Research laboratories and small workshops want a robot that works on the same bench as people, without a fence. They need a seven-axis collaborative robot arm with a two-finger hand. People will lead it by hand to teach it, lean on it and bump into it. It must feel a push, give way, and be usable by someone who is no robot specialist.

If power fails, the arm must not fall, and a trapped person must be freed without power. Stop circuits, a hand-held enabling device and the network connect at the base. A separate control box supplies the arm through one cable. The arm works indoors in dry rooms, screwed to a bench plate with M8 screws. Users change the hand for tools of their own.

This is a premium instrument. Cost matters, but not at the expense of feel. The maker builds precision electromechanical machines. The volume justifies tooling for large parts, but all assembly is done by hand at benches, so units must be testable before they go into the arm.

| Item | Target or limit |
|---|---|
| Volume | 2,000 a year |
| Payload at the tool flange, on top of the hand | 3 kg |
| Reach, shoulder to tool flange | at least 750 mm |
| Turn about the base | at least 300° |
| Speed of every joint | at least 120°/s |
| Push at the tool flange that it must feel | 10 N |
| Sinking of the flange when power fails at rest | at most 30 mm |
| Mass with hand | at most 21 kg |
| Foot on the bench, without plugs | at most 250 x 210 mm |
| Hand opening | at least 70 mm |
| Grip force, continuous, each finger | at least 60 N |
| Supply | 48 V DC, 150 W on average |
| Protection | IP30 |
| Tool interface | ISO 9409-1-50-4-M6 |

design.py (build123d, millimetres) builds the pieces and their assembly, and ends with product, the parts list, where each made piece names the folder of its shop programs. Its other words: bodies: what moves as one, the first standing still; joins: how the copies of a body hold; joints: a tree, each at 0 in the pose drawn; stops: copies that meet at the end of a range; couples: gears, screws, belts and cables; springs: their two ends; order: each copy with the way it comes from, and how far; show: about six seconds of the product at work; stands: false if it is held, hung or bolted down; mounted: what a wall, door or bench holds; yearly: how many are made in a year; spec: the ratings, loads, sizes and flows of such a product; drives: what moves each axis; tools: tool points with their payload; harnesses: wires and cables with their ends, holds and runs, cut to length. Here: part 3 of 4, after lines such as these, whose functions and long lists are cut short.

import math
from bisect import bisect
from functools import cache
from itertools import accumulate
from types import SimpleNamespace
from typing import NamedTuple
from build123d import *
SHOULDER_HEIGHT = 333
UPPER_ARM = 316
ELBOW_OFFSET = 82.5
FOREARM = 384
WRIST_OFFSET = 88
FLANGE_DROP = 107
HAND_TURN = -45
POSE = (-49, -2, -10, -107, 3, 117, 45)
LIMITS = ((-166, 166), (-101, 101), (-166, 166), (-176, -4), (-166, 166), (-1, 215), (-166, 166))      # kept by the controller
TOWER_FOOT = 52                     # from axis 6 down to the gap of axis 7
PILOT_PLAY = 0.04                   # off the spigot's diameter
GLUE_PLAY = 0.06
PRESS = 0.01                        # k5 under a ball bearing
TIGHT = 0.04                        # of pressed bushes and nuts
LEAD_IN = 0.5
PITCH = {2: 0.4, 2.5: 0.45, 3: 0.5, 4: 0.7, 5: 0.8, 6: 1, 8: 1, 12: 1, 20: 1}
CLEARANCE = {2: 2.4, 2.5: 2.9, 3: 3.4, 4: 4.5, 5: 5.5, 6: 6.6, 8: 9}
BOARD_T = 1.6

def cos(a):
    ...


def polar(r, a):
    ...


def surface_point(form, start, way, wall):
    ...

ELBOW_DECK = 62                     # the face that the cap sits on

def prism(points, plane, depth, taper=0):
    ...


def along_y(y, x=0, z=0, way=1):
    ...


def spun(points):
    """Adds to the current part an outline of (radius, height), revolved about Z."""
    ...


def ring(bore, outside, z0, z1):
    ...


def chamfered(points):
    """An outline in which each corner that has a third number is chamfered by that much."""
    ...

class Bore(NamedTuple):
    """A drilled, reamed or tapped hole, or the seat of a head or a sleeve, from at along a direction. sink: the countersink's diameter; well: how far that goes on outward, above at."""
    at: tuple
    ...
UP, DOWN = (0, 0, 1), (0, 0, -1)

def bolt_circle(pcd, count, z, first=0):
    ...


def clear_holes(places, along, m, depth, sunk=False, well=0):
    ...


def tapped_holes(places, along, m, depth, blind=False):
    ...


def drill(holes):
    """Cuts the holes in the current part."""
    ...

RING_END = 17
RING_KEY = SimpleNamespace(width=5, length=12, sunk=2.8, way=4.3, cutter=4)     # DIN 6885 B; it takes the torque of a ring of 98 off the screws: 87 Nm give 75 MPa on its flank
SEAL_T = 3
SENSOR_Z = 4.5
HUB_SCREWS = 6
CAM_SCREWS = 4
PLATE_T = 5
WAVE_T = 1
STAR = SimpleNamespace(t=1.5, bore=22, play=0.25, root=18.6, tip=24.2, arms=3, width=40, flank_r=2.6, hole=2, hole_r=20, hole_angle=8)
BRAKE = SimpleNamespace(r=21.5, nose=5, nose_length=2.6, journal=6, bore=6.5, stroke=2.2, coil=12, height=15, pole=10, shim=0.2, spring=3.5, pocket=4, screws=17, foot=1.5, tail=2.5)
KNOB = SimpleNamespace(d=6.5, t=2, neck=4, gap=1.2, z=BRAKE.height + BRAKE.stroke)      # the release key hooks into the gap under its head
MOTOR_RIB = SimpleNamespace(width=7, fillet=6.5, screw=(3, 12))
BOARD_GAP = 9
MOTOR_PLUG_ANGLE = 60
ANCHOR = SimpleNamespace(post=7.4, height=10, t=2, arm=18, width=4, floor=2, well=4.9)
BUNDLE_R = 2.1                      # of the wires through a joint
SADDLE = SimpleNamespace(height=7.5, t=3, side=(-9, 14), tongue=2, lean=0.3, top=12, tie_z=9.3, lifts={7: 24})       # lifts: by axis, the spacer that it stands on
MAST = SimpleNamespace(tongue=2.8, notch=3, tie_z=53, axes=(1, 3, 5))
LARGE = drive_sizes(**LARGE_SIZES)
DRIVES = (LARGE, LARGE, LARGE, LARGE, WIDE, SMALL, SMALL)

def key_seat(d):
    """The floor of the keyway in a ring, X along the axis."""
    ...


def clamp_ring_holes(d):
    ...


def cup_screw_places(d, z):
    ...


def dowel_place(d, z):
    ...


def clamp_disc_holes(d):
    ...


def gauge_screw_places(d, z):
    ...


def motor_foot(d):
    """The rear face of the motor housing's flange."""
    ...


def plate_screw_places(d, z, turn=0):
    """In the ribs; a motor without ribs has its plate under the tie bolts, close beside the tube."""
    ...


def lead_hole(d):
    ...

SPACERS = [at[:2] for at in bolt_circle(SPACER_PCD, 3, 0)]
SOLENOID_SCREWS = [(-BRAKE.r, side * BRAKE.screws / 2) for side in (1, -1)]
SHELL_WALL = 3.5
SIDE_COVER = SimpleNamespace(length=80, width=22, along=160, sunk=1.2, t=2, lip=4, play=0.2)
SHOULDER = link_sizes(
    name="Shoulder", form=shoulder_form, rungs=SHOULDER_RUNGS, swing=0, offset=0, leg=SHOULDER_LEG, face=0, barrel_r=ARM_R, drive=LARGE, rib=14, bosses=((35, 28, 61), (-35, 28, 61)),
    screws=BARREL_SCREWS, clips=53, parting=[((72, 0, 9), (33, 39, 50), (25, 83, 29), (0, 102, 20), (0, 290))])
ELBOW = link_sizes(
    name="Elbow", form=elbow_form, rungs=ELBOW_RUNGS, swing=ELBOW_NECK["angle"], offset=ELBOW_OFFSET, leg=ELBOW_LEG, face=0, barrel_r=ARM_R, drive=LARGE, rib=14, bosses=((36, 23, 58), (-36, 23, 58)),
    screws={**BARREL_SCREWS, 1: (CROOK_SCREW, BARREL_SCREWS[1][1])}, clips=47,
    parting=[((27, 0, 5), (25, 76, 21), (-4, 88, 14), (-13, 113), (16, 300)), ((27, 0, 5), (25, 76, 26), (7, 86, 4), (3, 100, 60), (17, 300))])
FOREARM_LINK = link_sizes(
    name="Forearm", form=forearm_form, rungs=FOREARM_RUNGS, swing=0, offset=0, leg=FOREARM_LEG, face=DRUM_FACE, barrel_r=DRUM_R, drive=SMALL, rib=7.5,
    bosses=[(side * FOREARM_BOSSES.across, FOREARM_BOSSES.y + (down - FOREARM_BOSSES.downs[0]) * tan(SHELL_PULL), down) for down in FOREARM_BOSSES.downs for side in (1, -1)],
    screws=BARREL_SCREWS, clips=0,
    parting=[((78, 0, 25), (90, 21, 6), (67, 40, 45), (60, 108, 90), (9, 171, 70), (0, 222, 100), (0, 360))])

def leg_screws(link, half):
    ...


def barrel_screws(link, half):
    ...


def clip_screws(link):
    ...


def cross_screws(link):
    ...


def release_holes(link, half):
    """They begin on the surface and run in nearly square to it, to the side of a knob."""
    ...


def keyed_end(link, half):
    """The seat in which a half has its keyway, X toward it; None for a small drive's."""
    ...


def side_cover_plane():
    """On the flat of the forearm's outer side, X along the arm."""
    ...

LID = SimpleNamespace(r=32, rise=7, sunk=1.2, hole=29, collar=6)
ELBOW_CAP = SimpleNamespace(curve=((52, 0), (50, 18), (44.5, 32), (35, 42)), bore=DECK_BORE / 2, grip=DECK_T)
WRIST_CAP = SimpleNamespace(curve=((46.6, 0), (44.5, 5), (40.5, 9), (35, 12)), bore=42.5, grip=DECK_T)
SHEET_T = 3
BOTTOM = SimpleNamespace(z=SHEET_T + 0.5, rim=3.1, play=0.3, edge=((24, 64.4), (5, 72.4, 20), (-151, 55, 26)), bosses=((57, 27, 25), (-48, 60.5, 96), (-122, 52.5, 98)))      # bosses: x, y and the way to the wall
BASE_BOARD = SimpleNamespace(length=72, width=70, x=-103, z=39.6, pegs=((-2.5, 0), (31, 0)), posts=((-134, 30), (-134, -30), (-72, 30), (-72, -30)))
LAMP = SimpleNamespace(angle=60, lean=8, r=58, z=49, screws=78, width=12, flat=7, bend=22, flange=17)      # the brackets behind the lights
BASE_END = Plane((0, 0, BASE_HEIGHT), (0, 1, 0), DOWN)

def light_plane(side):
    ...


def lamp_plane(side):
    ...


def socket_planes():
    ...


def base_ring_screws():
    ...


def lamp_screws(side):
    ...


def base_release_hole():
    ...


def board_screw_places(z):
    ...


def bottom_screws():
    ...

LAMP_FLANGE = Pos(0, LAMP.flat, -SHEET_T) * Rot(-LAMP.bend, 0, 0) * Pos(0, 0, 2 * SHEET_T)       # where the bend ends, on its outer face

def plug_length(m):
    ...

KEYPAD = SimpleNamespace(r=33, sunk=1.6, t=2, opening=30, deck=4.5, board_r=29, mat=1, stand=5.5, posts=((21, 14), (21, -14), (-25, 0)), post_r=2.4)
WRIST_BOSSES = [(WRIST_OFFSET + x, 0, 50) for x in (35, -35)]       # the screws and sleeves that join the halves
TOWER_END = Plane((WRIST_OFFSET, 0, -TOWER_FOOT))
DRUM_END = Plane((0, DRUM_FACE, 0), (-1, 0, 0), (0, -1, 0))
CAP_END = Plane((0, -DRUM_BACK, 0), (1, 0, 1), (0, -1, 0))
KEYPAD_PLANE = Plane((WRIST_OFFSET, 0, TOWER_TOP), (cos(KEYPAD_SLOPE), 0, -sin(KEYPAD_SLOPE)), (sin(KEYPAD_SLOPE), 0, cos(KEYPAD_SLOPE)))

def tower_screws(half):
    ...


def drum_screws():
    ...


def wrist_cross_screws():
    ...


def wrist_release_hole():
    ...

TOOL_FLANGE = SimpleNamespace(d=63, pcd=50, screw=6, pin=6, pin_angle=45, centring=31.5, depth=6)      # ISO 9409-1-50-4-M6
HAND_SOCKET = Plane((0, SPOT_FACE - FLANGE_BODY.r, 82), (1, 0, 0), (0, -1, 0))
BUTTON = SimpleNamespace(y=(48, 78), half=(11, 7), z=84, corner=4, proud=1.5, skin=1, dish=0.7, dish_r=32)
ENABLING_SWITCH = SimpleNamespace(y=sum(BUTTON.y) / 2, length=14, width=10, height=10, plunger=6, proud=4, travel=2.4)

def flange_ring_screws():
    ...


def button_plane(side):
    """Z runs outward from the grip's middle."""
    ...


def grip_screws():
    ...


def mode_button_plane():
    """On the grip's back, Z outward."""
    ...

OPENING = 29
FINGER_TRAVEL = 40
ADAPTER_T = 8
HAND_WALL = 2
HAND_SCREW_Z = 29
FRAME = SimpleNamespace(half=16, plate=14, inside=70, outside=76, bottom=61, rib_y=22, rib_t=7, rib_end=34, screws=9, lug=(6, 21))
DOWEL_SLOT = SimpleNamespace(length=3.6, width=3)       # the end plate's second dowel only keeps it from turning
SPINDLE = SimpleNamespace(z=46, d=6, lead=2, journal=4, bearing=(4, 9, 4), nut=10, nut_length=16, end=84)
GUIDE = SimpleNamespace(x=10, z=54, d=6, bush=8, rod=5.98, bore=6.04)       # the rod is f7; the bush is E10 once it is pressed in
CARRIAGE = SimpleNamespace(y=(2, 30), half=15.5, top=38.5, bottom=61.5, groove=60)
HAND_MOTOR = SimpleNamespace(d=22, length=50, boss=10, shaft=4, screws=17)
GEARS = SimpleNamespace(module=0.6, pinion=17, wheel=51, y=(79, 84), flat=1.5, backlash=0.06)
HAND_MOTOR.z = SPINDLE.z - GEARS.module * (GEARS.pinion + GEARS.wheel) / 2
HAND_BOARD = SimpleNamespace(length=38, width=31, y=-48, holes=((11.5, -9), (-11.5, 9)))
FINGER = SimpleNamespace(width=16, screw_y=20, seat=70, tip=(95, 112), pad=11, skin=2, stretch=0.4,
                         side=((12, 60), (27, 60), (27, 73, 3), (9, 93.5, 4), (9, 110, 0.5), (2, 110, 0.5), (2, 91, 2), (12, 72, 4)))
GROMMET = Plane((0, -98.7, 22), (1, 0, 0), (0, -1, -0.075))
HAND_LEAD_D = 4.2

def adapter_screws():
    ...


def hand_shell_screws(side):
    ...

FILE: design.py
def end_wall_holes(side):
    """Seats of the guide rods and of the spindle's bearing."""
    y, way, t = side * FRAME.outside, (0, -side, 0), FRAME.outside - FRAME.inside
    return [*(Bore((x, y, GUIDE.z), way, GUIDE.d, t, "ream") for x in (GUIDE.x, -GUIDE.x)), Bore((0, y, SPINDLE.z), way, SPINDLE.d + 1.5, t), Bore((0, y, SPINDLE.z), way, *SPINDLE.bearing[1:], "bore")]


def end_plate_screws(y):
    return [(x, y, FRAME.lug[1] - 4) for x in (GUIDE.x, -GUIDE.x)]


def end_plate_dowels(y):
    return [(side * (FRAME.half - 3.5), y, ADAPTER_T + 3.2) for side in (1, -1)]


def hand_motor_screws(y):
    return [(side * HAND_MOTOR.screws / 2, y, HAND_MOTOR.z) for side in (1, -1)]


def hand_frame_holes():
    f, t = FRAME, FRAME.outside - FRAME.inside
    return (end_wall_holes(1) + [Bore((0, f.outside, HAND_MOTOR.z), (0, -1, 0), HAND_MOTOR.boss, t, "ream")] + clear_holes(hand_motor_screws(f.outside), (0, -1, 0), 2, t)
            + tapped_holes([(*hole.at[:2], ADAPTER_T) for hole in adapter_screws()], UP, 4, 10, True) + tapped_holes(end_plate_screws(-f.inside), (0, 1, 0), 3, 6)
            + tapped_holes([(x, HAND_BOARD.y + y, ADAPTER_T) for x, y in HAND_BOARD.holes], UP, 2.5, f.plate - ADAPTER_T) + [Bore(at, (0, 1, 0), 3, 5.3, "ream", True) for at in end_plate_dowels(-f.inside)]
            + [tapped_holes([(side * f.half, y, HAND_SCREW_Z)], (-side, 0, 0), 3, 6, True)[0] for side in (1, -1) for y in (f.rib_y, -f.rib_y)])


def hand_frame_side():
    f = FRAME
    ribs = [p for y in (f.rib_y, -f.rib_y) for p in ((y + f.rib_t / 2, f.plate), (y + f.rib_t / 2, f.rib_end), (y - f.rib_t / 2, f.rib_end), (y - f.rib_t / 2, f.plate))]
    lug_y, lug_z = f.lug[0] - f.inside, f.lug[1]
    return [(-f.inside, ADAPTER_T), (f.outside, ADAPTER_T), (f.outside, f.bottom), (f.inside, f.bottom), (f.inside, f.plate), *ribs, (lug_y, f.plate), (lug_y, lug_z), (-f.inside, lug_z)]


def make_hand_frame():
    f = FRAME
    with BuildPart() as frame:
        add(prism(hand_frame_side(), Plane.YZ.offset(-f.half), 2 * f.half))
        with Locations((0, 0, f.plate)):
            Box(HAND_MOTOR.d + 1, 2 * f.rib_y + f.rib_t, f.rib_end, align=(Align.CENTER, Align.CENTER, Align.MIN), mode=Mode.SUBTRACT)
        drill(hand_frame_holes())
    return frame.part


def end_plate_holes():
    y, way, t = -FRAME.outside, (0, 1, 0), FRAME.outside - FRAME.inside
    return end_wall_holes(-1) + clear_holes(end_plate_screws(y), way, 3, t) + [Bore((0, y, 28), way, 14, t), Bore(end_plate_dowels(y)[0], way, 3, t, "ream")]


def dowel_slot():
    """On the end plate's outer face; it points at the first dowel."""
    with BuildSketch(Plane(end_plate_dowels(-FRAME.outside)[1], (1, 0, 0), (0, 1, 0))) as slot:
        SlotOverall(DOWEL_SLOT.length, DOWEL_SLOT.width)
    return slot.sketch.face()


def make_hand_end_plate():
    f = FRAME
    with BuildPart() as plate:
        with Locations((0, -f.outside, ADAPTER_T)):
            Box(2 * f.half, f.outside - f.inside, f.bottom - ADAPTER_T, align=(Align.CENTER, Align.MIN, Align.MIN))
        extrude(dowel_slot(), f.outside - f.inside, mode=Mode.SUBTRACT)
        drill(end_plate_holes())
    return plate.part


def carriage_holes():
    (y0, y1), way = CARRIAGE.y, (0, 1, 0)
    return [*(Bore((x, y0, GUIDE.z), way, GUIDE.bush, y1 - y0, "ream") for x in (GUIDE.x, -GUIDE.x)), Bore((0, y0, SPINDLE.z), way, SPINDLE.nut, y1 - y0, "ream"),
            Bore((0, FINGER.screw_y, CARRIAGE.groove), DOWN, 4, CARRIAGE.groove - SPINDLE.z - SPINDLE.nut / 2 + 0.5, "tap")]


def make_carriage():
    c, half = CARRIAGE, FINGER.width / 2
    with BuildPart() as carriage:
        add(prism([(c.half, c.top), (c.half, c.bottom), (half, c.bottom), (half, c.groove), (-half, c.groove), (-half, c.bottom), (-c.half, c.bottom), (-c.half, c.top)], Plane.XZ.offset(-c.y[1]), c.y[1] - c.y[0]))
        drill(carriage_holes())
    return carriage.part


def finger_holes():
    at = (0, FINGER.screw_y, 88)
    return [Bore(at, DOWN, 8, at[2] - FINGER.seat, "seat"), Bore((*at[:2], FINGER.seat), DOWN, CLEARANCE[4], FINGER.seat - CARRIAGE.groove)]


def make_finger():
    width = FINGER.width - 2 * PILOT_PLAY
    with BuildPart() as finger:
        add(prism(FINGER.side, Plane.YZ.offset(-width / 2), width))
        drill(finger_holes())
    return finger.part


def make_fingertip():
    """z = 0 is its mouth. It is stretched over the finger."""
    f, length = FINGER, FINGER.tip[1] - FINGER.tip[0]
    with BuildPart() as tip:
        with BuildSketch():
            RectangleRounded(f.width + 3, f.pad, 1.5)
        extrude(amount=length)
        fillet(tip.faces().sort_by(Axis.Z)[-1].edges(), 1)
        Box(f.width - f.stretch, f.pad - 2 * f.skin - f.stretch, length - f.skin, align=(Align.CENTER, Align.CENTER, Align.MIN), mode=Mode.SUBTRACT)
    return tip.part


def make_guide_rod():
    r = GUIDE.rod / 2
    with BuildPart() as rod:
        spun(chamfered([(0, -FRAME.outside), (r, -FRAME.outside, LEAD_IN), (r, FRAME.outside, LEAD_IN), (0, FRAME.outside)]))
    return rod.part


def make_guide_bush():
    with BuildPart() as bush:
        spun(ring(GUIDE.bore, GUIDE.bush + TIGHT, *CARRIAGE.y))
    return bush.part


def shaft_flat(start):
    with Locations((GEARS.flat, 0, start)):
        Box(3, 6, 10, align=(Align.MIN, Align.CENTER, Align.MIN), mode=Mode.SUBTRACT)


def make_spindle():
    s, shoulder = SPINDLE, FRAME.outside - SPINDLE.bearing[2]
    with BuildPart() as spindle:
        spun(ring(0, s.journal + PRESS / 2, -FRAME.outside, s.end))
        spun(chamfered([(0, -shoulder), (s.d / 2, -shoulder, 0.4), (s.d / 2, shoulder, 0.4), (0, shoulder)]))
        shaft_flat(GEARS.y[0])
    return spindle.part


def make_spindle_nut():
    s, y = SPINDLE, CARRIAGE.y[0]
    with BuildPart() as nut:
        spun(ring(s.d + 0.1, s.nut + TIGHT, y, y + s.nut_length))
        spun(ring(s.d + 0.1, s.nut + 3, y - 1.5, y))
    return nut.part


def make_hand_motor():
    """z = 0 is its mounting face."""
    m = HAND_MOTOR
    with BuildPart() as motor:
        spun(chamfered([(0, -m.length), (m.d / 2, -m.length, LEAD_IN), (m.d / 2, 0, LEAD_IN), (m.boss / 2, 0), (m.boss / 2, 2), (m.shaft / 2 + 0.03, 2), (m.shaft / 2 + 0.03, -12), (0, -12)]))
        drill([Bore((x, 0, 0), DOWN, 2, 5) for x, _, _ in hand_motor_screws(0)])
    return motor.part


def make_hand_motor_shaft():
    with BuildPart() as shaft:
        spun(ring(0, HAND_MOTOR.shaft, -11.9, GEARS.y[1] - FRAME.outside))
        shaft_flat(GEARS.y[0] - FRAME.outside)
    return shaft.part


def make_spur_gear(teeth):
    """Involute teeth of 20 degrees, on a bore with a flat."""
    m = GEARS.module
    pitch_r = m * teeth / 2
    base, root, tip = pitch_r * cos(20), pitch_r - 1.25 * m, pitch_r + m
    involute = lambda r: math.degrees(math.sqrt((r / base) ** 2 - 1) - math.acos(base / r))
    half = lambda r: 90 / teeth - math.degrees(GEARS.backlash / 2 / pitch_r) + involute(pitch_r) - involute(max(r, base))
    radii = [root + (tip - root) * k / 5 for k in range(6)]
    with BuildPart() as gear:
        with BuildSketch():
            with BuildLine():
                for k in range(teeth):
                    a = 360 * k / teeth
                    Spline([polar(r, a - half(r)) for r in radii])
                    ThreePointArc(polar(tip, a - half(tip)), polar(tip, a), polar(tip, a + half(tip)))
                    Spline([polar(r, a + half(r)) for r in radii[::-1]])
                    ThreePointArc(polar(root, a + half(root)), polar(root, a + 180 / teeth), polar(root, a + 360 / teeth - half(root)))
            make_face()
        extrude(amount=GEARS.y[1] - GEARS.y[0])
        extrude(flatted_bore(), GEARS.y[1] - GEARS.y[0], mode=Mode.SUBTRACT)
    return gear.part


def flatted_bore():
    """The flat carries the torque; retaining compound keeps the gear on its shaft."""
    with BuildSketch() as bore:
        Circle((SPINDLE.journal + GLUE_PLAY) / 2)
        with Locations((GEARS.flat + GLUE_PLAY / 2 + 2, 0)):
            Rectangle(4, 6, mode=Mode.SUBTRACT)
    return bore.sketch


def make_hand_board():
    with BuildPart() as board:
        with BuildSketch():
            RectangleRounded(HAND_BOARD.width, HAND_BOARD.length, 2)
            with Locations(*HAND_BOARD.holes):
                Circle(2.7 / 2, mode=Mode.SUBTRACT)
        extrude(amount=BOARD_T)
    return board.part


def make_grommet():
    bore = HAND_LEAD_D / 2
    with BuildPart() as grommet:
        spun([(bore, 2), (3.2, 2), (4.2, 0.1), (3.2, 0.1), (3.2, -HAND_WALL - 0.2), (4.2, -HAND_WALL - 0.2), (4.2, -HAND_WALL - 1.5), (bore, -HAND_WALL - 1.5)])
    return grommet.part


# ================================================================ where everything goes
def link_frames(pose):
    """The frame of the base and of each link, with Z along the link's axis."""
    steps = (Pos(0, 0, SHOULDER_HEIGHT), Rot(-90, 0, 0), Pos(0, -UPPER_ARM, 0) * Rot(90, 0, 0), Pos(ELBOW_OFFSET, 0, 0) * Rot(90, 0, 0),
             Pos(-ELBOW_OFFSET, FOREARM, 0) * Rot(-90, 0, 0), Rot(90, 0, 0), Pos(WRIST_OFFSET, 0, 0) * Rot(90, 0, 0))
    return list(accumulate((step * Rot(0, 0, angle) for step, angle in zip(steps, pose)), lambda a, b: a * b, initial=Location()))


AXES = link_frames(POSE)
LINKS = ("base", *(f"link {k}" for k in range(1, 8)))
AXIS_NAMES = ("base turn", "shoulder", "upper arm roll", "elbow", "forearm roll", "wrist pitch", "flange roll")
FLIP = Rot(180, 0, 0)
SHELL_OF = {1: SHOULDER, 2: SHOULDER, 3: ELBOW, 4: ELBOW, 5: FOREARM_LINK}
AT = {0: AXES[0], 1: AXES[1] * Rot(0, 0, 180), 2: AXES[2] * Rot(-90, 0, 180), 3: AXES[3] * Pos(ELBOW_OFFSET, 0, 0), 4: AXES[4] * Rot(90, 0, 0), 5: AXES[5],
      6: AXES[6] * Rot(-90, 0, 0), 7: AXES[7] * Rot(0, 0, HAND_TURN)}       # how each link's own drawing lies
HAND_AT = AT[7] * Pos(0, 0, FLANGE_DROP)
# For each drive: the link that holds it and the end it sits in, the link that it turns and its end, and how the motor is clocked
MOUNTS = ((0, BASE_END.location, 1, keyed_end(SHOULDER, -1).location, 180),
          (1, SHOULDER.barrel_end.location, 2, SHOULDER.barrel_end.location, 210),
          (2, keyed_end(SHOULDER, -1).location, 3, keyed_end(ELBOW, -1).location, 210),
          (3, ELBOW.barrel_end.location, 4, ELBOW.barrel_end.location, 180),
          (5, keyed_end(FOREARM_LINK, -1).location, 4, keyed_end(ELBOW, -1).location, 180),
          (6, DRUM_END.location, 5, FOREARM_LINK.barrel_end.location, 180),
          (6, TOWER_END.location, 7, Pos(0, 0, TOWER_FOOT), 180))

PLACES, BODIES, JOINS, JOINTS, COUPLES, STOPS, SPRINGS, DRIVEN, SCREWS = {}, {name: [] for name in LINKS}, [], [], [], [], [], [], {}
SCREW_NAMES = {"ISO4762": "Cap screw M", "ISO10642": "Countersunk screw M", "TAPPING": "Tapping screw "}


def point(frame, *p):
    return [round(v, 3) for v in (frame * Pos(*p)).position]


def heading(frame, *way):
    return [round(v, 6) for v in ((frame * Pos(*way)).position - frame.position).normalized()]


def place(piece, where, body):
    PLACES.setdefault(piece, []).append(where)
    BODIES.setdefault(body, []).append(f"{piece}-{len(PLACES[piece])}")
    return BODIES[body][-1]


class Bench:
    """Steps of assembly. Each piece comes from a direction, given in the frame that is named with it."""

    def __init__(self, name=None):
        self.name, self.steps = name, []

    def step(self, copies, way, travel):
        self.steps.append({"put": copies, "from": way, "travel": travel} if self.steps else {"put": copies})
        return copies

    def put(self, piece, where, body, way=UP, travel=100, join=None):
        copy, = self.step([place(piece, where, body)], heading(where, *way), travel)
        if join:
            JOINS.append([copy, *join])
        return copy

    def put_all(self, pieces, way=UP, travel=100):
        return self.step([place(*piece) for piece in pieces], heading(pieces[0][1], *way), travel)

    def screws(self, standard, m, length, frame, holes, body):
        """holes: (where the head bears, the way the screw points). Every metric screw is of class 10.9 or better, and is set to torque with thread locker."""
        name = f"{SCREW_NAMES[standard]}{m}x{length}"
        SCREWS[name] = (standard, m, length)
        for way in dict.fromkeys(tuple(hole[1]) for hole in holes):
            copies = self.put_all([(name, frame * Plane(hole[0], z_dir=-Vector(way)).location, body) for hole in holes if tuple(hole[1]) == way], travel=length + 40)
        return copies[-1]

    def cap_screws(self, m, length, frame, places, way, body):
        return self.screws("ISO4762", m, length, frame, [(at, way) for at in places], body)

    def sunk_screws(self, m, length, frame, holes, body):
        return self.screws("ISO10642", m, length, frame, holes, body)

    def bearing(self, name, where, inner_body, outer_body, way=UP):
        return self.put_all([(f"{name} inner ring", where, inner_body), (f"{name} outer ring", where, outer_body)], way)

    def mount(self, group, way, travel=150):
        self.steps.append({"group": group.name, "steps": group.steps})
        self.step(["@" + group.name], way, travel)


BALL_BEARINGS = {(20, 32, 7): "6804", (17, 26, 5): "6803", (15, 24, 5): "6802", (4, 9, 4): "684"}       # with non-contact seals (2RZ), which keep the gear's grease off the clutch
# Large: 0.67 Nm (6.3 A) x 160 x 0.75. Small: the gear limits the torque. The peaks are the controller's limits.
RATINGS = {"Large": dict(rated=80, peak=87, speed=150), "Small": dict(rated=7.7, peak=12, speed=180)}

def build_drive(k):
    """Drive k (0 to 6), built on a bench of its own."""
    d, (holder, seat, turner, mouth, clock), axis = DRIVES[k], MOUNTS[k], AXIS_NAMES[k]
    size, case, out, rotor, bolt, clutch = d.name, LINKS[holder], LINKS[turner], f"rotor {k + 1}", f"brake bolt {k + 1}", f"brake star {k + 1}"
    fixed, moving = AT[holder] * seat * FLIP, AT[turner] * mouth
    motor_at = fixed * Rot(0, 0, clock)
    rear = motor_at * Rot(0, 0, d.rear_turn) * Pos(0, 0, d.plate_back) * FLIP
    bench, hub, motor, shield, brake, wheel = (Bench(f"{name} {k + 1}") for name in ("drive", "output flange", "motor", "bearing plate", "brake", "torque sensor"))

    gear_housing = bench.put(f"{d.ring_name} gear housing", fixed, case)
    # The bare flange lies on the anvil while its dowel is pressed in
    flange = hub.put(f"{d.ring_name} output flange", moving, out)
    hub.put("Dowel {}x{}".format(*d.dowel), moving * Pos(dowel_place(d, SENSOR_Z - d.dowel[1] / 2)), out, join=(flange, "press"))     # m6 in H7, drawn at size
    hub.put_all([(f"{d.ring_name} roller bearing inner ring", moving, out), (f"{d.ring_name} roller bearing outer ring", fixed, case)], DOWN)
    hub.put(f"{d.ring_name} clamp disc", moving, out, DOWN)
    hub.sunk_screws(*d.disc_screw, moving, clamp_disc_holes(d), out)
    bench.mount(hub, heading(moving, *UP), 100)
    clamp = bench.put(f"{d.ring_name} clamp ring", fixed, case)
    bench.sunk_screws(3, 10, fixed, clamp_ring_holes(d), case)
    bench.put(f"{d.ring_name} lip seal", fixed, case, join=(clamp, "press"))     # sold oversize and drawn as fitted
    cup = bench.put(f"{size} flexspline", moving, out, DOWN)
    bench.cap_screws(*d.cup_screw, moving, cup_screw_places(d, d.cup_z - d.boss_t), UP, out)
    bench.put(f"{size} circular spline", fixed, case, DOWN)

    housing = motor.put(f"{size} motor housing", motor_at, case)
    stator = motor.put(f"{size} stator", motor_at, case, DOWN, join=(housing, "glue"))
    inner, outer = motor.bearing(f"Bearing {BALL_BEARINGS[d.front_bearing]}", motor_at * Pos(0, 0, d.bearing_back), rotor, case)
    JOINS.append([outer, housing, "glue"])
    shaft = motor.put(f"{size} motor shaft", motor_at, rotor, join=(inner, "press"))
    if d is LARGE:
        motor.put("Rotor spacer", motor_at, rotor, DOWN)
    magnets = motor.put(f"{size} rotor", motor_at, rotor, DOWN, join=(shaft, "glue"))
    clutch_spring = motor.put(f"{size} clutch spring", motor_at, rotor, DOWN)
    star = motor.put("Brake star", motor_at * Rot(0, 0, d.rear_turn) * Pos(0, 0, d.star_front - STAR.t), clutch, DOWN)
    # The shaft stands on its bare flange while sleeve and rear bearing are pressed on
    motor.put(f"{size} star sleeve", motor_at, rotor, DOWN, join=(shaft, "press"))
    brake_at = rear * Pos(-BRAKE.r, 0, 0)
    plate = shield.put(f"{size} bearing plate", rear, case)
    shield.put("Bolt guide", brake_at, case, join=(plate, "press"))
    motor.mount(shield, heading(rear, *UP), 60)
    if d.ribs:
        motor.cap_screws(*MOTOR_RIB.screw, rear, plate_screw_places(d, 0), DOWN, case)
    motor.put(f"{size} wave spring", rear * Pos(0, 0, 1 - PLATE_T), case)
    inner, _ = motor.bearing(f"Bearing {BALL_BEARINGS[d.rear_bearing]}", rear * Pos(0, 0, 1 + WAVE_T - PLATE_T), rotor, case)
    JOINS.append([inner, shaft, "press"])
    motor.put(f"{size} tube seal", motor_at * Pos(0, 0, d.cam_back + d.cam_web - SEAL_T), rotor, join=(shaft, "press"))     # sold oversize and drawn as fitted
    cam = motor.put(f"{size} wave generator", motor_at, rotor, join=None if d.cam_screw else (shaft, "glue"))
    if d.cam_screw:
        motor.cap_screws(*d.cam_screw, motor_at, bolt_circle(d.cam_pcd, CAM_SCREWS, d.cam_back + d.cam_web), DOWN, rotor)
    bench.mount(motor, heading(fixed, *DOWN), 60)

    bench.cap_screws(*d.tie_bolt, fixed, bolt_circle(d.tie_pcd, d.tie_bolts, motor_foot(d) if d.ribs else d.plate_back), UP, case)
    bench.put(f"{size} motor magnet ring", rear, rotor, join=(shaft, "glue"))
    tube = bench.put(f"{size} cable tube", moving, out, DOWN, join=(flange, "press"))
    bench.put(f"{size} tube liner", moving, out, join=(tube, "glue"))
    pin = brake.put("Brake bolt", brake_at, bolt)
    shim = brake.put("Pole shim", brake_at, bolt, join=(pin, "glue"))
    spring = brake.put("Brake spring", brake_at * Pos(0, 0, BRAKE.pole - BRAKE.shim), case)
    solenoid = brake.put("Brake solenoid", brake_at, case)
    knob = brake.put("Release knob", brake_at * Pos(0, 0, KNOB.z), bolt, join=(pin, "press"))
    bench.mount(brake, heading(rear, *UP), 60)
    bench.cap_screws(2, 6, rear, [(*p, BRAKE.foot) for p in SOLENOID_SCREWS], DOWN, case)

    def press_key(on, frame, body, owner, side):
        if d.keyed:
            on.put("Ring key", frame * key_seat(d).location * Pos(side * (SENSOR_Z + RING_KEY.length / 2), 0, 0), body, travel=20, join=(owner, "press"))

    # The bare wheel is degreased and gauged from both sides, and the bond is cured hot under clamps. It is calibrated with its board before it meets the drive.
    sensor = wheel.put(f"{d.ring_name} torque sensor", moving, out)
    press_key(wheel, moving, out, sensor, 1)
    foil = wheel.put(f"{d.ring_name} gauge foil", moving, out, join=(sensor, "glue"))
    gauge_at = moving * Pos(d.gauge_r, 0, RING_END) * Rot(0, 0, -90)
    gauge = wheel.put("Gauge board", gauge_at, out, (0, 1, 0), 30, join=(foil, "solder"))
    wheel.cap_screws(2, 6, moving, gauge_screw_places(d, RING_END + BOARD_T), DOWN, out)
    press_key(bench, fixed, case, gear_housing, -1)
    bench.mount(wheel, heading(moving, *UP), 60)
    bench.cap_screws(*d.hub_screw, moving, bolt_circle(d.hub_pcd, HUB_SCREWS, d.hub_top), DOWN, out)
    front_at = moving * Pos(-d.anchor_r, 0, RING_END) * Rot(0, 0, 180)
    front = bench.put("Cable mast" if k + 1 in MAST.axes else "Cable anchor", front_at, out)
    bench.cap_screws(2.5, 8, front_at, [(0, 0, ANCHOR.floor)], DOWN, out)

    bench.put_all([("Spacer", rear * Pos(*p, 0), case) for p in SPACERS])
    board = bench.put("Driver board", rear * Pos(0, 0, BOARD_GAP), case)
    bench.put(f"{size} output magnet ring", rear, out, join=(tube, "press"))     # down onto a feeler gauge; a puller takes it off
    top, lift = rear * Pos(0, 0, BOARD_GAP + BOARD_T), SADDLE.lifts.get(k + 1, 0)
    if lift:
        bench.put("Saddle spacer", top * Pos(*SPACERS[0], 0), case)
    saddle_at = top * Pos(*SPACERS[0], lift)
    saddle = bench.put("Cable saddle", saddle_at, case)
    bench.cap_screws(2.5, 14, top, [(*p, 0) for p in SPACERS[1:]], DOWN, case)
    last = bench.cap_screws(2.5, 16 + lift, saddle_at, [(0, 0, ANCHOR.floor)], DOWN, case)

    along = heading(AXES[k + 1], *UP)
    JOINTS.append({"name": axis, "type": "hinge", "on": LINKS[k], "moves": LINKS[k + 1], "at": point(fixed, 0, 0, 0), "axis": along, "range": [a - POSE[k] for a in LIMITS[k]]})
    JOINTS.append({"name": rotor, "type": "hinge", "on": case, "moves": rotor, "at": point(fixed, 0, 0, d.stack_front), "axis": along})
    JOINTS.append({"name": clutch, "type": "hinge", "on": rotor, "moves": clutch, "at": point(fixed, 0, 0, d.star_front), "axis": along, "holds_by": [clutch_spring, star]})
    JOINTS.append({"name": bolt, "type": "slide", "on": case, "moves": bolt, "at": point(brake_at, 0, 0, 0), "axis": heading(rear, *DOWN), "range": [0, BRAKE.stroke]})
    COUPLES.append({"follows": rotor, "drive": axis, "ratio": d.ratio * (holder - turner), "between": [cam, cup], "unit": True})
    STOPS.extend([{"joint": bolt, "at": 0, "between": [shim, solenoid]}, {"joint": bolt, "at": BRAKE.stroke, "between": [knob, solenoid]}])
    SPRINGS.append({"copy": spring, "from": [case, point(brake_at, 0, 0, BRAKE.pole + BRAKE.pocket)], "to": [bolt, point(brake_at, 0, 0, BRAKE.pole - BRAKE.shim)]})
    DRIVEN.append({"joint": axis, "by": [stator, magnets], **RATINGS[size], "brake": True})     # the brake is a locking bolt that drops between the star's arms
    return SimpleNamespace(sizes=d, bench=bench, fixed=fixed, moving=moving, motor_at=motor_at, top=top, board=board, gauge=gauge, gauge_at=gauge_at, front=front, front_at=front_at,
                           saddle=saddle, saddle_at=saddle_at, lift=lift, housing=housing, stator=stator, solenoid=solenoid, last=last)


def build_base(bench):
    here, body = AT[0], LINKS[0]
    housing = bench.put("Base housing", here, body)
    for side in (1, -1):
        bench.put("Light window", light_plane(side).location, body, travel=30, join=(housing, "glue"))
        lamp, plane = Bench(f"lamp {(3 - side) // 2}"), lamp_plane(side).location * Rot(0, 0, 90 + 90 * side)
        bracket = lamp.put("Lamp bracket", plane * Pos(0, 0, -SHEET_T), body)
        lamp.put("LED strip", plane * Pos(0, 0, -SHEET_T) * LAMP_FLANGE * Pos(0, LAMP.flange - 4.5, 0), body, join=(bracket, "glue"))
        bench.mount(lamp, None)
        bench.steps[-1] = {"put": ["@" + lamp.name], "path": [[15 * v for v in heading(plane, *DOWN)], [0, 0, -120]]}
        bench.sunk_screws(3, 10, here, lamp_screws(side), body)
    bench.mount(UNITS[0].bench, list(UP))
    bench.sunk_screws(4, 12, here, base_ring_screws(), body)
    bench.put("Base board", BASE_BOARD_AT, body)
    bench.cap_screws(3, 8, here, board_screw_places(BASE_BOARD.z - BOARD_T), UP, body)
    for name, plane in zip(("M12 socket", "Stop socket", "Network socket", "Main socket"), socket_planes()):
        bench.put(name, plane.location, body, travel=50)
    plate_at = Pos(0, 0, BOTTOM.z - SHEET_T)
    bench.put("Bottom plate", plate_at, body, DOWN)
    bench.sunk_screws(3, 10, plate_at, bottom_screws(), body)
    fit_plug(bench, here, base_release_hole(), housing, body, 1)


def fit_half_shell(bench, k, half, way):
    link = SHELL_OF[k]
    return bench.put(f"{link.name} {'outer' if half > 0 else 'inner'} shell", AT[k], LINKS[k], tuple(way), 200)


def screw_half_shell(bench, k, half, end):
    link = SHELL_OF[k]
    m, holes = (LARGE.ring_screw, leg_screws(link, half)) if end == "leg" else (link.drive.ring_screw, barrel_screws(link, half))
    bench.sunk_screws(m, 12 if m == LARGE.ring_screw else 16, AT[k], holes, LINKS[k])


def fit_sleeves(bench, frame, places, way, shell, body):
    for at in places:
        bench.put("Dowel sleeve", frame * Plane(at, z_dir=way).location, body, travel=20, join=(shell, "press"))     # m6 in H7, drawn at size


def fit_plug(bench, frame, hole, shell, body, out=0):
    """Closes a release hole, which is drawn from this far outside the surface."""
    at = Vector(hole.at) + Vector(hole.along) * out
    bench.put("Release plug", frame * Plane(at, z_dir=-Vector(hole.along)).location, body, travel=20, join=(shell, "press"))


def fit_cap(bench, name, cap, where, shell, body):
    ring_copy = bench.put(name, where, body, join=(shell, "snap"))
    bench.put("Cap lid", where * Pos(0, 0, cap.curve[-1][1] - LID.sunk), body, join=(ring_copy, "snap"))


def build_link(bench, k):
    """The inner shell goes on the last drive and takes the next one; the wires are laid, and the outer shell closes the link."""
    link, here, body = SHELL_OF[k], AT[k], LINKS[k]
    near, far = ("barrel", "leg") if k in (2, 4) else ("leg", "barrel")
    inner = fit_half_shell(bench, k, -1, -getattr(link, near + "_end").x_dir)
    screw_half_shell(bench, k, -1, near)
    bench.mount(UNITS[k].bench, heading(here, *getattr(link, far + "_end").x_dir))
    screw_half_shell(bench, k, -1, far)
    fit_sleeves(bench, here, link.dowels, link.pull, inner, body)
    outer = fit_half_shell(bench, k, 1, link.pull)
    for end in (near, far):
        screw_half_shell(bench, k, 1, end)
    bench.screws("ISO4762", 4, 14, here, cross_screws(link), body)
    if link.clips:
        bench.sunk_screws(4, 8, here, clip_screws(link), body)
    if link is FOREARM_LINK:
        bench.put("Forearm side cover", here * side_cover_plane().offset(-SIDE_COVER.sunk).location, body, join=(outer, "glue"))     # adhesive tape, which peels for service
        bench.put("Forearm cap", here, body, (0, 1, 0.3), join=(outer, "glue"))
    for half, shell in ((-1, inner), (1, outer)):
        for hole in release_holes(link, half):
            fit_plug(bench, here, hole, shell, body)


def build_wrist(bench):
    here, body = AT[6], LINKS[6]
    first = bench.put("Wrist drive shell", here, body, (0, -1, 0))
    bench.sunk_screws(3, 14, here, drum_screws(), body)
    bench.mount(UNITS[6].bench, heading(here, 0, -1, 0))
    bench.sunk_screws(3, 10, here, tower_screws(1), body)
    pad = Bench("keypad")
    bezel = pad.put("Keypad bezel", KEYPAD_AT, body)
    pad.put("Key mat", KEYPAD_AT, body, DOWN, join=(bezel, "press"))
    pad.put("Keypad board", KEYPAD_BOARD_AT, body, DOWN)
    pad.screws("TAPPING", 2.2, 6.5, KEYPAD_BOARD_AT, [((*p, 0), UP) for p in KEYPAD.posts], body)
    fit_sleeves(bench, here, WRIST_BOSSES, (0, -1, 0), first, body)
    second = bench.put("Wrist cap shell", here, body, (0, -1, 0))
    bench.sunk_screws(3, 10, here, tower_screws(-1), body)
    bench.screws("ISO4762", 3, 14, here, wrist_cross_screws(), body)
    bench.mount(pad, heading(KEYPAD_AT, *UP), 50)
    JOINS.append([bezel, first, "glue"])     # adhesive tape, which peels for service
    fit_cap(bench, "Wrist cap", WRIST_CAP, here * CAP_END.location, second, body)
    fit_plug(bench, here, wrist_release_hole(), second, body)


def build_flange(bench):
    here, body, unit, grip, switches = AT[7], LINKS[7], Bench("flange"), Bench("grip"), Bench("grip switches")
    unit.put("Flange body", here, body)
    unit.put("Hand socket", here * HAND_SOCKET.location, body, travel=30)
    bench.mount(unit, heading(here, *UP), 60)
    bench.sunk_screws(3, 10, here, flange_ring_screws(), body)
    shell = grip.put("Grip", here, body)
    board = switches.put("Grip board", GRIP_BOARD_AT, body, join=(shell, "glue"))
    for side in (1, -1):     # back to back, so that a pinch does not bend the board
        at = here * button_plane(side).location * Pos(ENABLING_SWITCH.y, 0, BOARD_T / 2)
        switch, _ = switches.put_all([("Enabling switch", at, body), ("Enabling plunger", at, body)])
        JOINS.append([switch, board, "solder"])
    grip.mount(switches, heading(here, 0, -1, 0), 100)
    for side in (1, -1):
        grip.put("Grip button", here * button_plane(side).location, body, join=(shell, "snap"))
    grip.put("Mode button", here * mode_button_plane().location, body, join=(shell, "snap"))
    bench.mount(grip, heading(here, 0, 1, 0), 50)
    bench.sunk_screws(3, 8, here, grip_screws(), body)


def build_hand(bench):
    here, body, hand, slides = HAND_AT, LINKS[7], Bench("hand"), Bench("finger slides")
    across = lambda x, y, z: here * along_y(y, x, z).location
    frame = hand.put("Hand frame", here, body)
    motor, rotor = hand.put_all([("Hand motor", across(0, FRAME.inside, HAND_MOTOR.z), body), ("Hand motor shaft", across(0, FRAME.outside, HAND_MOTOR.z) * Rot(0, 0, -90), "hand rotor")])
    hand.steps[-1] = {"put": [motor, rotor], "path": [[15 * v for v in heading(here, 0, -1, 0)], [60 * v for v in heading(here, *UP)]]}
    hand.cap_screws(2, 10, here, hand_motor_screws(FRAME.outside), (0, -1, 0), body)
    hand.put_all([("Spacer", HAND_BOARD_AT * Pos(*p, -BOARD_GAP), body) for p in HAND_BOARD.holes])
    hand.put("Hand board", HAND_BOARD_AT, body)
    hand.cap_screws(2.5, 14, HAND_BOARD_AT, [(*p, BOARD_T) for p in HAND_BOARD.holes], DOWN, body)

    spindle, nuts, carriages, tips = slides.put("Spindle", across(0, 0, SPINDLE.z) * Rot(0, 0, -90), "spindle"), [], [], []
    sides = [(here * Rot(0, 0, turn) * Pos(0, OPENING, 0), name) for turn, name in ((0, "left finger"), (180, "right finger"))]
    for at, name in sides:
        nuts.append(slides.put("Spindle nut", at * along_y(0, z=SPINDLE.z).location, name))
        carriages.append(slides.put("Carriage", at, name, (0, 1, 0), join=(nuts[-1], "press")))
        for x in (GUIDE.x, -GUIDE.x):
            slides.put("Guide bush", at * along_y(0, x, GUIDE.z).location, name, join=(carriages[-1], "press"))
    hand.mount(slides, heading(here, 0, -1, 0), 180)
    for x, y, z in end_plate_dowels(-FRAME.inside - 5):
        hand.put("Dowel 3x10", across(x, y, z), body, DOWN, 30, join=(frame, "press"))     # m6 in H7, drawn at size
    plate = hand.put("Hand end plate", here, body, (0, -1, 0))
    hand.cap_screws(3, 12, here, end_plate_screws(-FRAME.outside), (0, 1, 0), body)
    for side, wall in ((1, frame), (-1, plate)):
        inner, outer = hand.bearing("Bearing 684", here * along_y(side * (FRAME.outside - SPINDLE.bearing[2]), z=SPINDLE.z, way=side).location, "spindle", body)
        JOINS.extend([[inner, spindle, "press"], [outer, wall, "glue"]])
    for x in (GUIDE.x, -GUIDE.x):
        hand.put("Guide rod", across(x, 0, GUIDE.z), body, DOWN, 170, join=(frame, "glue"))
    wheel = hand.put("Spindle wheel", across(0, GEARS.y[0], SPINDLE.z) * Rot(0, 0, -90), "spindle", join=(spindle, "glue"))
    pinion = hand.put("Motor pinion", across(0, GEARS.y[0], HAND_MOTOR.z) * Rot(0, 0, -90), "hand rotor", join=(rotor, "glue"))
    for (at, name), carriage, wall in zip(sides, carriages, (frame, plate)):
        finger = hand.put("Finger", at, name)
        hand.cap_screws(4, 16, at, [(0, FINGER.screw_y, FINGER.seat)], DOWN, name)
        tips.append(hand.put("Fingertip", at * Pos(0, FINGER.pad / 2, FINGER.tip[0]), name, join=(finger, "press")))     # stretched on, and pulled off to change
        JOINTS.append({"name": name, "type": "slide", "on": body, "moves": name, "at": point(at, 0, sum(CARRIAGE.y) / 2, GUIDE.z), "axis": heading(at, 0, 1, 0), "range": [-OPENING, FINGER_TRAVEL - OPENING]})
        STOPS.append({"joint": name, "at": FINGER_TRAVEL - OPENING, "between": [carriage, wall]})
    STOPS.append({"joint": "left finger", "at": -OPENING, "between": tips})
    for name, z in (("spindle", SPINDLE.z), ("hand rotor", HAND_MOTOR.z)):
        JOINTS.append({"name": name, "type": "hinge", "on": body, "moves": name, "at": point(here, 0, FRAME.inside, z), "axis": heading(here, 0, 1, 0)})
    COUPLES.extend([{"follows": "spindle", "drive": "left finger", "ratio": -360 / SPINDLE.lead, "between": [spindle, nuts[0]], "unit": True},
                    {"follows": "right finger", "drive": "spindle", "ratio": -SPINDLE.lead / 360, "between": [nuts[1], spindle], "unit": True},
                    {"follows": "hand rotor", "drive": "spindle", "ratio": -GEARS.wheel / GEARS.pinion, "between": [pinion, wheel]}])
    # 39 mNm (0.5 A) x 51/17 on a lead of 2, at 38% in all, gives 70 N at each finger; 4500 rpm gives 50 mm/s
    DRIVEN.append({"joint": "left finger", "by": [motor, rotor], "rated": 70, "peak": 140, "speed": 50})

    adapter = hand.put("Hand adapter", here, body, DOWN)
    hand.sunk_screws(4, 14, here, adapter_screws(), body)
    hand.put("Dowel 6x12", here * Pos(*polar(TOOL_FLANGE.pcd / 2, TOOL_FLANGE.pin_angle), -5), body, DOWN, join=(adapter, "press"))     # m6 in H7, drawn at size
    for side, name in ((-1, "Hand rear shell"), (1, "Hand front shell")):
        hand.put(name, here, body, (side, 0, 0))
        hand.sunk_screws(3, 8, here, hand_shell_screws(side), body)
        if side < 0:
            hand.put("Grommet", here * GROMMET.location, body, (1, 0, 0))
    bench.mount(hand, heading(here, *UP), 40)
    bench.cap_screws(6, 16, here, bolt_circle(TOOL_FLANGE.pcd, 2, ADAPTER_T), DOWN, body)
    bench.put("Hand plug", AT[7] * HAND_SOCKET.location, body, travel=70)


BASE_BOARD_AT = Pos(BASE_BOARD.x, 0, BASE_BOARD.z) * FLIP
KEYPAD_AT = AT[6] * KEYPAD_PLANE.offset(-KEYPAD.sunk).location
KEYPAD_BOARD_AT = KEYPAD_AT * Pos(0, 0, -KEYPAD.stand - BOARD_T)
GRIP_BOARD_AT = AT[7] * Plane((-BOARD_T / 2, 0, BUTTON.z), (0, 1, 0), (1, 0, 0)).location
HAND_BOARD_AT = HAND_AT * Pos(0, HAND_BOARD.y, FRAME.plate + BOARD_GAP)

ARM = Bench()
UNITS = [build_drive(k) for k in range(7)]
build_base(ARM)
for k in SHELL_OF:
    build_link(ARM, k)
for k in (3, 4):
    fit_cap(ARM, "Elbow cap", ELBOW_CAP, AT[k] * ELBOW.barrel_end.offset(ELBOW_DECK).location * Rot(0, 0, 45), f"Elbow outer shell-{k - 2}", LINKS[k])
build_wrist(ARM)
build_flange(ARM)
build_hand(ARM)
for name, plane in zip(("Enabling plug", "Stop plug"), socket_planes()):
    ARM.put(name, plane.location, LINKS[0], travel=50)


# ================================================================ wiring
# 48 V from the control box and CAN FD run from the main socket over the base board to drive 1, and on from board to board through the joints' tubes to the hand.
# The inlet has a slow fuse of 10 A: 480 W without end, and the control box's 600 W for minutes. A command to all drives and their seven answers take 0.6 ms at 4 Mbit/s.
# Motors (J3) and brakes (J4, behind a slow fuse of 0.16 A on each driver) hang on +48V, which has two AWG20 pairs and which the two stop switches cut.
# +48V_LOGIC leaves ahead of those switches through a fuse of 3 A, and carries 1.5 A: controllers, encoders, torque sensors, keypad, grip and hand live through every stop.
# From it every driver makes 12 V, 0.2 A (gates; keypad on J6), 5 V, 0.2 A (encoders) and 3.3 V, 0.1 A (controller; torque sensor on J5).
# The base board makes 12 V for the loops through stop button (J4) and enabling device (J3), and 3.3 V; the lights (J5) have a fuse of 0.25 A.
# The grip's two enabling switches stand in for that device while both are in their middle position: in channel 1 by the wire GRIP, in channel 2 by drive 7 and the bus.
# The hand's board has a fuse of 1.5 A, makes 12 V and 3.3 V, and feeds its motor and Hall sensors on J2.
# Through a joint the wires lie loose side by side, fine-stranded in PTFE and 1.35 across at most. The axes that roll twist them along 158 (axis 5: 143, axis 7: 127), which shears their skin by 1.4% at most.
JOINT_WIRE = "PTFE flex"
SUPPLY_PAIR = (("+48V", f"AWG20 {JOINT_WIRE} red", 5), ("GND", f"AWG20 {JOINT_WIRE} black", 5))
CAN_PAIR = (("CANH", f"AWG28 {JOINT_WIRE} yellow", 0.05), ("CANL", f"AWG28 {JOINT_WIRE} green", 0.05))
LOGIC_WIRE = ("+48V_LOGIC", f"AWG24 {JOINT_WIRE} orange", 1.5)
INLET_WIRES = (*SUPPLY_PAIR, CAN_PAIR[0], *SUPPLY_PAIR, CAN_PAIR[1])
BUS_WIRES = (*INLET_WIRES[:3], LOGIC_WIRE, *INLET_WIRES[3:], ("GRIP", f"AWG28 {JOINT_WIRE} violet", 0.02))
TOOL_WIRES = (LOGIC_WIRE, ("GND", f"AWG24 {JOINT_WIRE} black", 1.5), *CAN_PAIR)
IN_TURN = range(1, 10)
TOOL_PINS = (4, 2, 3, 7)            # of a driver's J2
NETWORK_PINS = (1, 3, 2, 4)         # TD+, TD-, RD+ and RD- of a D-coded M12 socket, IEC 61076-2-101
TORQUE_NETS = {"+3V3": "orange", "GND": "brown", "SDA": "white", "SCL": "blue"}
GRIP_NETS = {"GRIP_FEED": "red", "GRIP": "violet", "ENABLE": "grey", "MODE": "yellow", "GND": "black"}
CORE_COLOURS = ("brown", "white", "blue", "black")
ENABLING_NETS, STOP_NETS = "STOP_1 RUN_1 STOP_2 RUN_2", "LOOP_1 STOP_1 LOOP_2 STOP_2"
# By axis, the free lengths from the bus plug and the sensor plug to the rear tie, from tie to tie, and on to the gauge board
JOINT_RUNS = ((55, 35, 170, 75), (55, 35, 145, 105), (55, 35, 170, 75), (55, 35, 145, 105), (55, 35, 155, 75), (55, 35, 120, 80), (80, 60, 145, 80))
TWISTED = {"cover": "twisted"}
ANCHOR_TIE = (3 - ANCHOR.arm, 0, ANCHOR.height + BUNDLE_R)
SIDE_TIE = (-3, SADDLE.side[1], SADDLE.height + BUNDLE_R)


def fine(nets, size="AWG30 silicone", amps=0.02):
    return [(net, f"{size} {colour}", amps) for net, colour in nets.items()]


def wires(a, b, kinds, pins_a=IN_TURN, pins_b=IN_TURN):
    return [[net, f"{a}.{i}", f"{b}.{j}", size, amps] for (net, size, amps), i, j in zip(kinds, pins_a, pins_b)]


def header(board, ref, **more):
    return {"board": board, "ref": ref, **more}


def wire_end(copy, by, frame, at, out, row=(1, 0, 0), **more):
    return {"on": copy, "by": by, "at": point(frame, *at), "out": heading(frame, *out), "row": heading(frame, *row), **more}


def socket_back(copy, by, frame, m, y=0):
    return wire_end(copy, by, frame, (0, y, -m / 2 - 3), DOWN, pitch=1 + m / 16)


def plug_tail(socket, plug, frame, m):
    return {"on": socket, "drawn": plug, "by": f"M{m} 4", "at": point(frame, 0, 0, plug_length(m)), "out": heading(frame, *UP)}


def tie(copy, frame, at, along=(1, 0, 0), **more):
    return {"tie": copy, "at": point(frame, *at), "along": heading(frame, *along), **more}


def led(frame, *points):
    return [point(frame, *p) for p in points]


def harness(name, after, *parts):
    """Each part gives ends, holds, runs and wires. A run is its start, its free length, the points that it is led along, and its end."""
    whole = {"name": name, "after": after, "ends": {}, "holds": {}, "runs": [], "wires": [], "cables": []}
    for part in parts:
        for key, items in part.items():
            whole[key] = whole[key] | items if key in ("ends", "holds") else whole[key] + items
    whole["runs"] = [{"via": [a, length, *points, b], **dict(*more)} for a, length, points, b, *more in whole["runs"]]
    return {key: value for key, value in whole.items() if value}


def motor_leads(k):
    u, d = UNITS[k], DRIVES[k]
    frame, z, rim = u.top * Rot(0, 0, MOTOR_PLUG_ANGLE), d.plate_back - BOARD_GAP - BOARD_T - lead_hole(d).at[2], 46.5 if d is LARGE else 39
    size, amps, contact = ("AWG20 silicone", 6.3, {"amps": 7}) if d is LARGE else ("AWG24 silicone", 2, {})      # a Micro-Fit 3.0 contact takes 7 A on AWG20
    return harness(f"Motor {k + 1}", u.last, {
        "ends": {"winding": wire_end(u.stator, "lead", frame, (d.stator / 2 - 1.5, 0, z), (1, 0, 0), (0, 1, 0), pitch=2), "driver": header(u.board, "J3", fitted_in_place=True, **contact)},
        "holds": {"wall": {"by": "glue", "on": u.housing, "at": point(frame, d.motor_tube / 2, 0, z), "along": heading(frame, 1, 0, 0)}},      # silicone closes the hole round the leads
        "runs": [("winding", (d.motor_tube - d.stator) / 2 + 1.5, [], "wall"), ("wall", 33 if d is LARGE else 29, led(frame, (rim - 5, 0, z + 1), (rim, 0, -12)), "driver")],
        "wires": wires("winding", "driver", fine({"W": "blue", "V": "yellow", "U": "red"}, size, amps))})


def brake_leads(k):
    u = UNITS[k]
    return harness(f"Brake {k + 1}", u.last, {
        "ends": {"coil": wire_end(u.solenoid, "lead", u.top, (-BRAKE.r, BRAKE.coil / 2, BRAKE.height - BOARD_GAP - BOARD_T - 1.5), (0, 1, 0), pitch=1.2), "driver": header(u.board, "J4")},
        "runs": [("coil", 24, led(u.top, (-21, 9.5, 7), (-19.5, 11.5, 13)), "driver")],
        "wires": wires("coil", "driver", fine({"+48V_BRAKE": "red", "BRAKE": "black"}, amps=0.13))})


def through_joint(k, **fitted):
    """From the driver through the joint's tube to the tie on its output, with the torque sensor's branch. The housings go on after threading."""
    u, n, r = UNITS[k], k + 1, DRIVES[k].anchor_r
    (from_bus, from_sensor, twisting, branch), over = JOINT_RUNS[k], u.top * Pos(0, 0, u.lift)
    if n in MAST.axes:
        front, bend, loop = tie(u.front, u.moving, (0, 0, RING_END + MAST.tie_z), UP, **fitted), [], [(4, 0, 77), (9, 0, 71), (r - 20, 0, 46), (r - 10, 0, 33)]
    else:
        front, bend, loop = tie(u.front, u.front_at, ANCHOR_TIE, **fitted), [(-4, 0, 24)], [(6 - r, 7, 31), (14 - r, 15, 31), (0, 12, 32), (r - 13, 2, 33)]
    return {"ends": {f"tube{n}": header(u.board, "J2", keyed="cut lengths", fitted_in_place=True, **fitted), f"sense{n}": header(u.board, "J5", fitted_in_place=True, **fitted),
                     f"gauge{n}": header(u.gauge, "J1", **fitted)},
            "holds": {f"rear{n}": tie(u.saddle, over, (0, 0, SADDLE.tie_z), UP, **fitted), f"front{n}": front},
            "runs": [(f"tube{n}", from_bus, led(u.top, (21, -23, 8)) + led(over, (17, -14, 16), (6, -4, 17)), f"rear{n}"),
                     (f"sense{n}", from_sensor, led(over, (18, -7, 15), (6, -2, 16)), f"rear{n}"),
                     (f"rear{n}", twisting, led(u.top, (0, 0, -4)) + led(u.moving, (0, 0, -20), (0, 0, 8), *bend), f"front{n}"),
                     (f"front{n}", branch, led(u.moving, *loop), f"gauge{n}")],
            "wires": wires(f"sense{n}", f"gauge{n}", fine(TORQUE_NETS, f"AWG30 {JOINT_WIRE}"))}


def link_end(k, **fitted):
    return {"ends": {f"link{k + 1}": header(UNITS[k].board, "J1", keyed="cut lengths", **fitted)}}


def link_plug(k, **fitted):
    u, n = UNITS[k], k + 1
    return {**link_end(k, **fitted), "holds": {f"side{n}": tie(u.saddle, u.saddle_at, SIDE_TIE, **fitted)}, "runs": [(f"side{n}", 24, [], f"link{n}")]}


def off_side(k, z=9):
    return led(UNITS[k].top, (39, 17, z))


def along_link(k, *points):
    return led(AT[k], *(SHELL_OF[k].point(*p) for p in points))


def bus(a, length, points, b, first, last):
    return {"runs": [(a, length, points, b, TWISTED)], "wires": wires(first, last, BUS_WIRES)}


def neck_tape(k, spot, toward, along, **fitted):
    """Tape on a link's inner shell, where its wall is met from a spot in the neck."""
    link = SHELL_OF[k]
    start, way = link.point(*spot), Vector(toward).normalized()
    taped = start + way * surface_point(link.form, tuple(start), tuple(way), SHELL_WALL + BUNDLE_R + 0.2)
    return {"neck": {"by": "tape", "on": f"{link.name} inner shell-1", "at": point(AT[k], *taped), "along": heading(AT[k], *along), **fitted}}


def arm_harnesses():
    later = lambda k: {"after": f"@drive {k + 1}"}
    elbow_neck = ((-12, 24, 84), (0, 50, 56))
    shoulder = {"holds": neck_tape(1, (0, 40, 100), (0, -1, 0.7), (0, 0.7, 1), **later(1)), "runs": [("front1", 45, [], "neck", TWISTED)]}
    forearm = {"holds": neck_tape(5, (0, 65, 92), (0, -1, 0), (0, 0.13, 1)), "runs": [("side5", 110, off_side(4, 16) + along_link(5, (3, 44, 162), (0, 50, 122)), "neck", TWISTED)]}
    return [
        harness("Base bus", "Base board-1", {"ends": {"inlet": header("Base board-1", "J2")}}, link_plug(0), bus("inlet", 110, [[-38, -12, 28], [-14, -36, 26], [-4, -48, 36]], "side1", "inlet", "link1")),
        harness("Link 1", UNITS[0].last, through_joint(0), link_plug(1, **later(1)), shoulder, bus("neck", 110, along_link(1, (0, 62, 56)) + off_side(1), "side2", "tube1", "link2")),
        harness("Link 2", UNITS[1].last, through_joint(1), link_plug(2, **later(2)), bus("front2", 105, along_link(2, (0, 38, 60), (3, 52, 86)) + off_side(2, 17), "side3", "tube2", "link3")),
        harness("Link 3", UNITS[2].last, through_joint(2), link_plug(3, **later(3)), bus("front3", 135, along_link(3, *elbow_neck) + off_side(3), "side4", "tube3", "link4")),
        harness("Link 4", UNITS[3].last, through_joint(3), through_joint(4, **later(4)), bus("front4", 95, along_link(4, (0, 29, 56), elbow_neck[0]), "front5", "tube4", "tube5")),
        harness("Link 5", "@drive 6", link_plug(4), through_joint(5), forearm, bus("neck", 85, along_link(5, (0, 64, 54)), "front6", "link5", "tube6")),
        harness("Link 6", "@drive 7", link_plug(5), link_end(6), bus("side6", 50, [], "link7", "link6", "link7")),
        harness("Link 7", UNITS[6].last, through_joint(6), {
            "ends": {"socket": socket_back("Hand socket-1", "solder", AT[7] * HAND_SOCKET.location, 8), "grip": header("Grip board-1", "J1")},
            "runs": [("front7", 100, led(AT[7], (-29, 8, 77), (-20, 20, 75), (-4, 10, 75), (6, 18, 78), (1, 30, 82)), "grip")],
            "wires": wires("sense7", "grip", fine(GRIP_NETS, f"AWG30 {JOINT_WIRE}"), IN_TURN[4:])},
            {"runs": [("front7", 65, led(AT[7], (-28, -7, 79), (-20, -15, 80), (-5, -17, 82)), "socket")], "wires": wires("tube7", "socket", TOOL_WIRES, TOOL_PINS)}),
        harness("Keypad", "@drive 7", {
            "ends": {"driver": header(UNITS[6].board, "J6"), "keys": header("Keypad board-1", "J1")},
            "runs": [("driver", 110, led(AT[6] * Pos(WRIST_OFFSET, 0), (20, 0, 34), (0, 22, 42), (-20, 4, 50)), "keys")],
            "wires": wires("driver", "keys", fine({"+12V": "red", "GND": "black", "CANH": "yellow", "CANL": "green"}))})]


def base_harnesses():
    board, last, (enabling, stop, network, main) = "Base board-1", "Main socket-1", (plane.location for plane in socket_planes())
    lamps = [{"ends": {f"lamp{n}": wire_end(f"LED strip-{n}", "lead", PLACES["LED strip"][n - 1], (22 * side, 3.5, 0.6), (0, 1, 0), pitch=2)},
              "runs": [("board", 135 - 10 * side, [[-45, 15, 24], [0, 30 * side, 20], [18, 50 * side, 25]], f"lamp{n}")],
              "wires": wires("board", f"lamp{n}", fine({"+48V_LED": "red", "LIGHTS": "black"}, "AWG28 silicone"), IN_TURN[3 * n - 3:])} for n, side in ((1, 1), (2, -1))]

    def socket_leads(name, back, ref, length, points, kinds, *cover, pins=IN_TURN):
        """A socket comes with its leads and their plug, which passes its hole in the wall."""
        return harness(name, last, {"ends": {"socket": back, "board": header(board, ref, keyed="cut lengths")}, "runs": [("socket", length, points, "board", *cover)], "wires": wires("socket", "board", kinds, pins)})

    ethernet = fine({"TD+": "yellow", "TD-": "orange", "RD+": "white", "RD-": "blue"}, "AWG28")
    loops = lambda nets: fine(dict(zip(nets.split(), CORE_COLOURS)), "AWG28")
    return [
        socket_leads("Inlet", socket_back(last, "lead", main, 20, -3), "J1", 25, [], [(net.replace("+48V", "SUPPLY"), *wire) for net, *wire in INLET_WIRES]),
        socket_leads("Network in", socket_back(last, "lead", main, 20, 4), "J6", 35, [[-131, -7, 15]], ethernet, TWISTED),
        socket_leads("Network out", socket_back("Network socket-1", "lead", network, 12), "J7", 120, [[-58, -40, 50], [-72, -44, 26], [-108, -34, 15]], ethernet, TWISTED, pins=NETWORK_PINS),
        socket_leads("Enabling input", socket_back("M12 socket-1", "lead", enabling, 12), "J3", 75, [[-36, -36, 46], [-48, -14, 36]], loops(ENABLING_NETS)),
        socket_leads("Stop input", socket_back("Stop socket-1", "lead", stop, 12), "J4", 80, [[-44, -44, 29], [-76, -42, 32]], loops(STOP_NETS)),
        harness("Status lights", last, {"ends": {"board": header(board, "J5")}}, *lamps)]


def outside_lead(name, n, socket, plug, nets):
    """The first stretch of a lead that goes on to a hand-held switch."""
    frame = socket_planes()[n - 1].location
    return harness(name, plug, {
        "ends": {"plug": plug_tail(socket, plug, frame, 12) | {"keyed": "A and B coding"}, "away": {"by": "open", "at": point(frame, 0, 0, plug_length(12) + 30), "out": heading(frame, *DOWN)}},
        "runs": [("plug", 30, [], "away")], "cables": [four_cores("4x0.25 cable", 4.7, "plug", "away", nets, 0.04)]})


def four_cores(kind, d, a, b, nets, amps):
    return {"kind": kind, "d": d, "from": a, "to": b, "cores": [[net, str(k), str(k), colour, amps] for k, (net, colour) in enumerate(zip(nets.split(), CORE_COLOURS), 1)]}


def hand_harnesses():
    grommet, board = HAND_AT * GROMMET.location, "Hand board-1"
    halls = {"+12V": "orange", "GND": "black", "HALL_1": "green", "HALL_2": "white", "HALL_3": "grey"}
    return [
        harness("Hand lead", "Grommet-1", {
            "ends": {"plug": plug_tail("Hand socket-1", "Hand plug-1", AT[7] * HAND_SOCKET.location, 8) | {"after": "Hand plug-1"}, "board": header(board, "J1", fitted_in_place=True)},
            "holds": {"grommet": {"by": "Grommet-1", "at": point(grommet, 0, 0, -0.75), "along": heading(grommet, *UP)}},
            "runs": [("plug", 88, led(HAND_AT, (0, -100, -24), (0, -116, -2)), "grommet"), ("grommet", 29, [], "board")],
            "cables": [four_cores("4x0.34 cable", HAND_LEAD_D, "plug", "board", "+48V_LOGIC GND CANH CANL", 1)]}),
        harness("Hand motor", "Hand board-1", {
            "ends": {"motor": wire_end("Hand motor-1", "lead", HAND_AT, (0, FRAME.inside - HAND_MOTOR.length, HAND_MOTOR.z), (0, -1, 0), (-1, 0, 0), pitch=1.25), "board": header(board, "J2")},
            "runs": [("motor", 52, led(HAND_AT, (0, 0, 20)), "board")],
            "wires": wires("motor", "board", fine({"U": "red", "V": "yellow", "W": "blue"}, "AWG28", 0.5) + fine(halls, "AWG28"))})]


HARNESSES = [*(leads(k) for k in range(7) for leads in (motor_leads, brake_leads)), *arm_harnesses(), *base_harnesses(), *hand_harnesses(),
             outside_lead("Enabling lead", 1, "M12 socket-1", "Enabling plug-1", ENABLING_NETS), outside_lead("Stop lead", 2, "Stop socket-1", "Stop plug-1", STOP_NETS)]


# ================================================================ pieces
def bought(name, finish=None, grams=None, **more):
    return {"bought": name, **({"finish": finish, "grams": grams} if finish else {}), **more}


def thread(male, m, z0, z1, x=0):
    return {"male": male, "d": m, "pitch": PITCH[m], "from": [x, 0, z0], "to": [x, 0, z1]}


def socket_threads(m):
    return [thread(True, m, 0, -m / 2 - 3), thread(True, m, 2.5, 0.8 * m)]


def plug_threads(m):
    return [thread(False, m, 2.5, 0.8 * m)]

DIE_CAST, ALUMINIUM, PLASTIC, GREY = "aluminium A380", "aluminium 6061-T6", "PC-ABS", "#55585b"
LARGE_MOTOR = "frameless brushless motor 69 x 22, 48 V, 0.74 Nm at 7 A, up to 4200 rpm"
SMALL_MOTOR = "frameless brushless motor 50 x 17, 48 V, 0.27 Nm at 2 A, up to 3300 rpm"
LARGE_GEAR = "strain wave gear set size 25, short cup, 160:1, 123 Nm peak, 204 Nm momentary"
SMALL_GEAR = "strain wave gear set size 14, short cup, wide ring, solid cam bored 17 with two flats, 100:1, 19 Nm peak, 31 Nm momentary"
LARGE_ROLLERS = "crossed roller bearing 60 x 76 x 8"
SMALL_ROLLERS = "crossed roller bearing 40 x 51 x 5"
WIDE_ROLLERS = "crossed roller bearing 60 x 71 x 5"
FINGER_MOTOR = "brushless motor 22 x 50 with Hall sensors, 48 V, 40 mNm at 0.5 A, 80 mNm peak, up to 5600 rpm"
TWIN_SCREW = "lead screw Tr6x2, right and left hand, with two nuts"
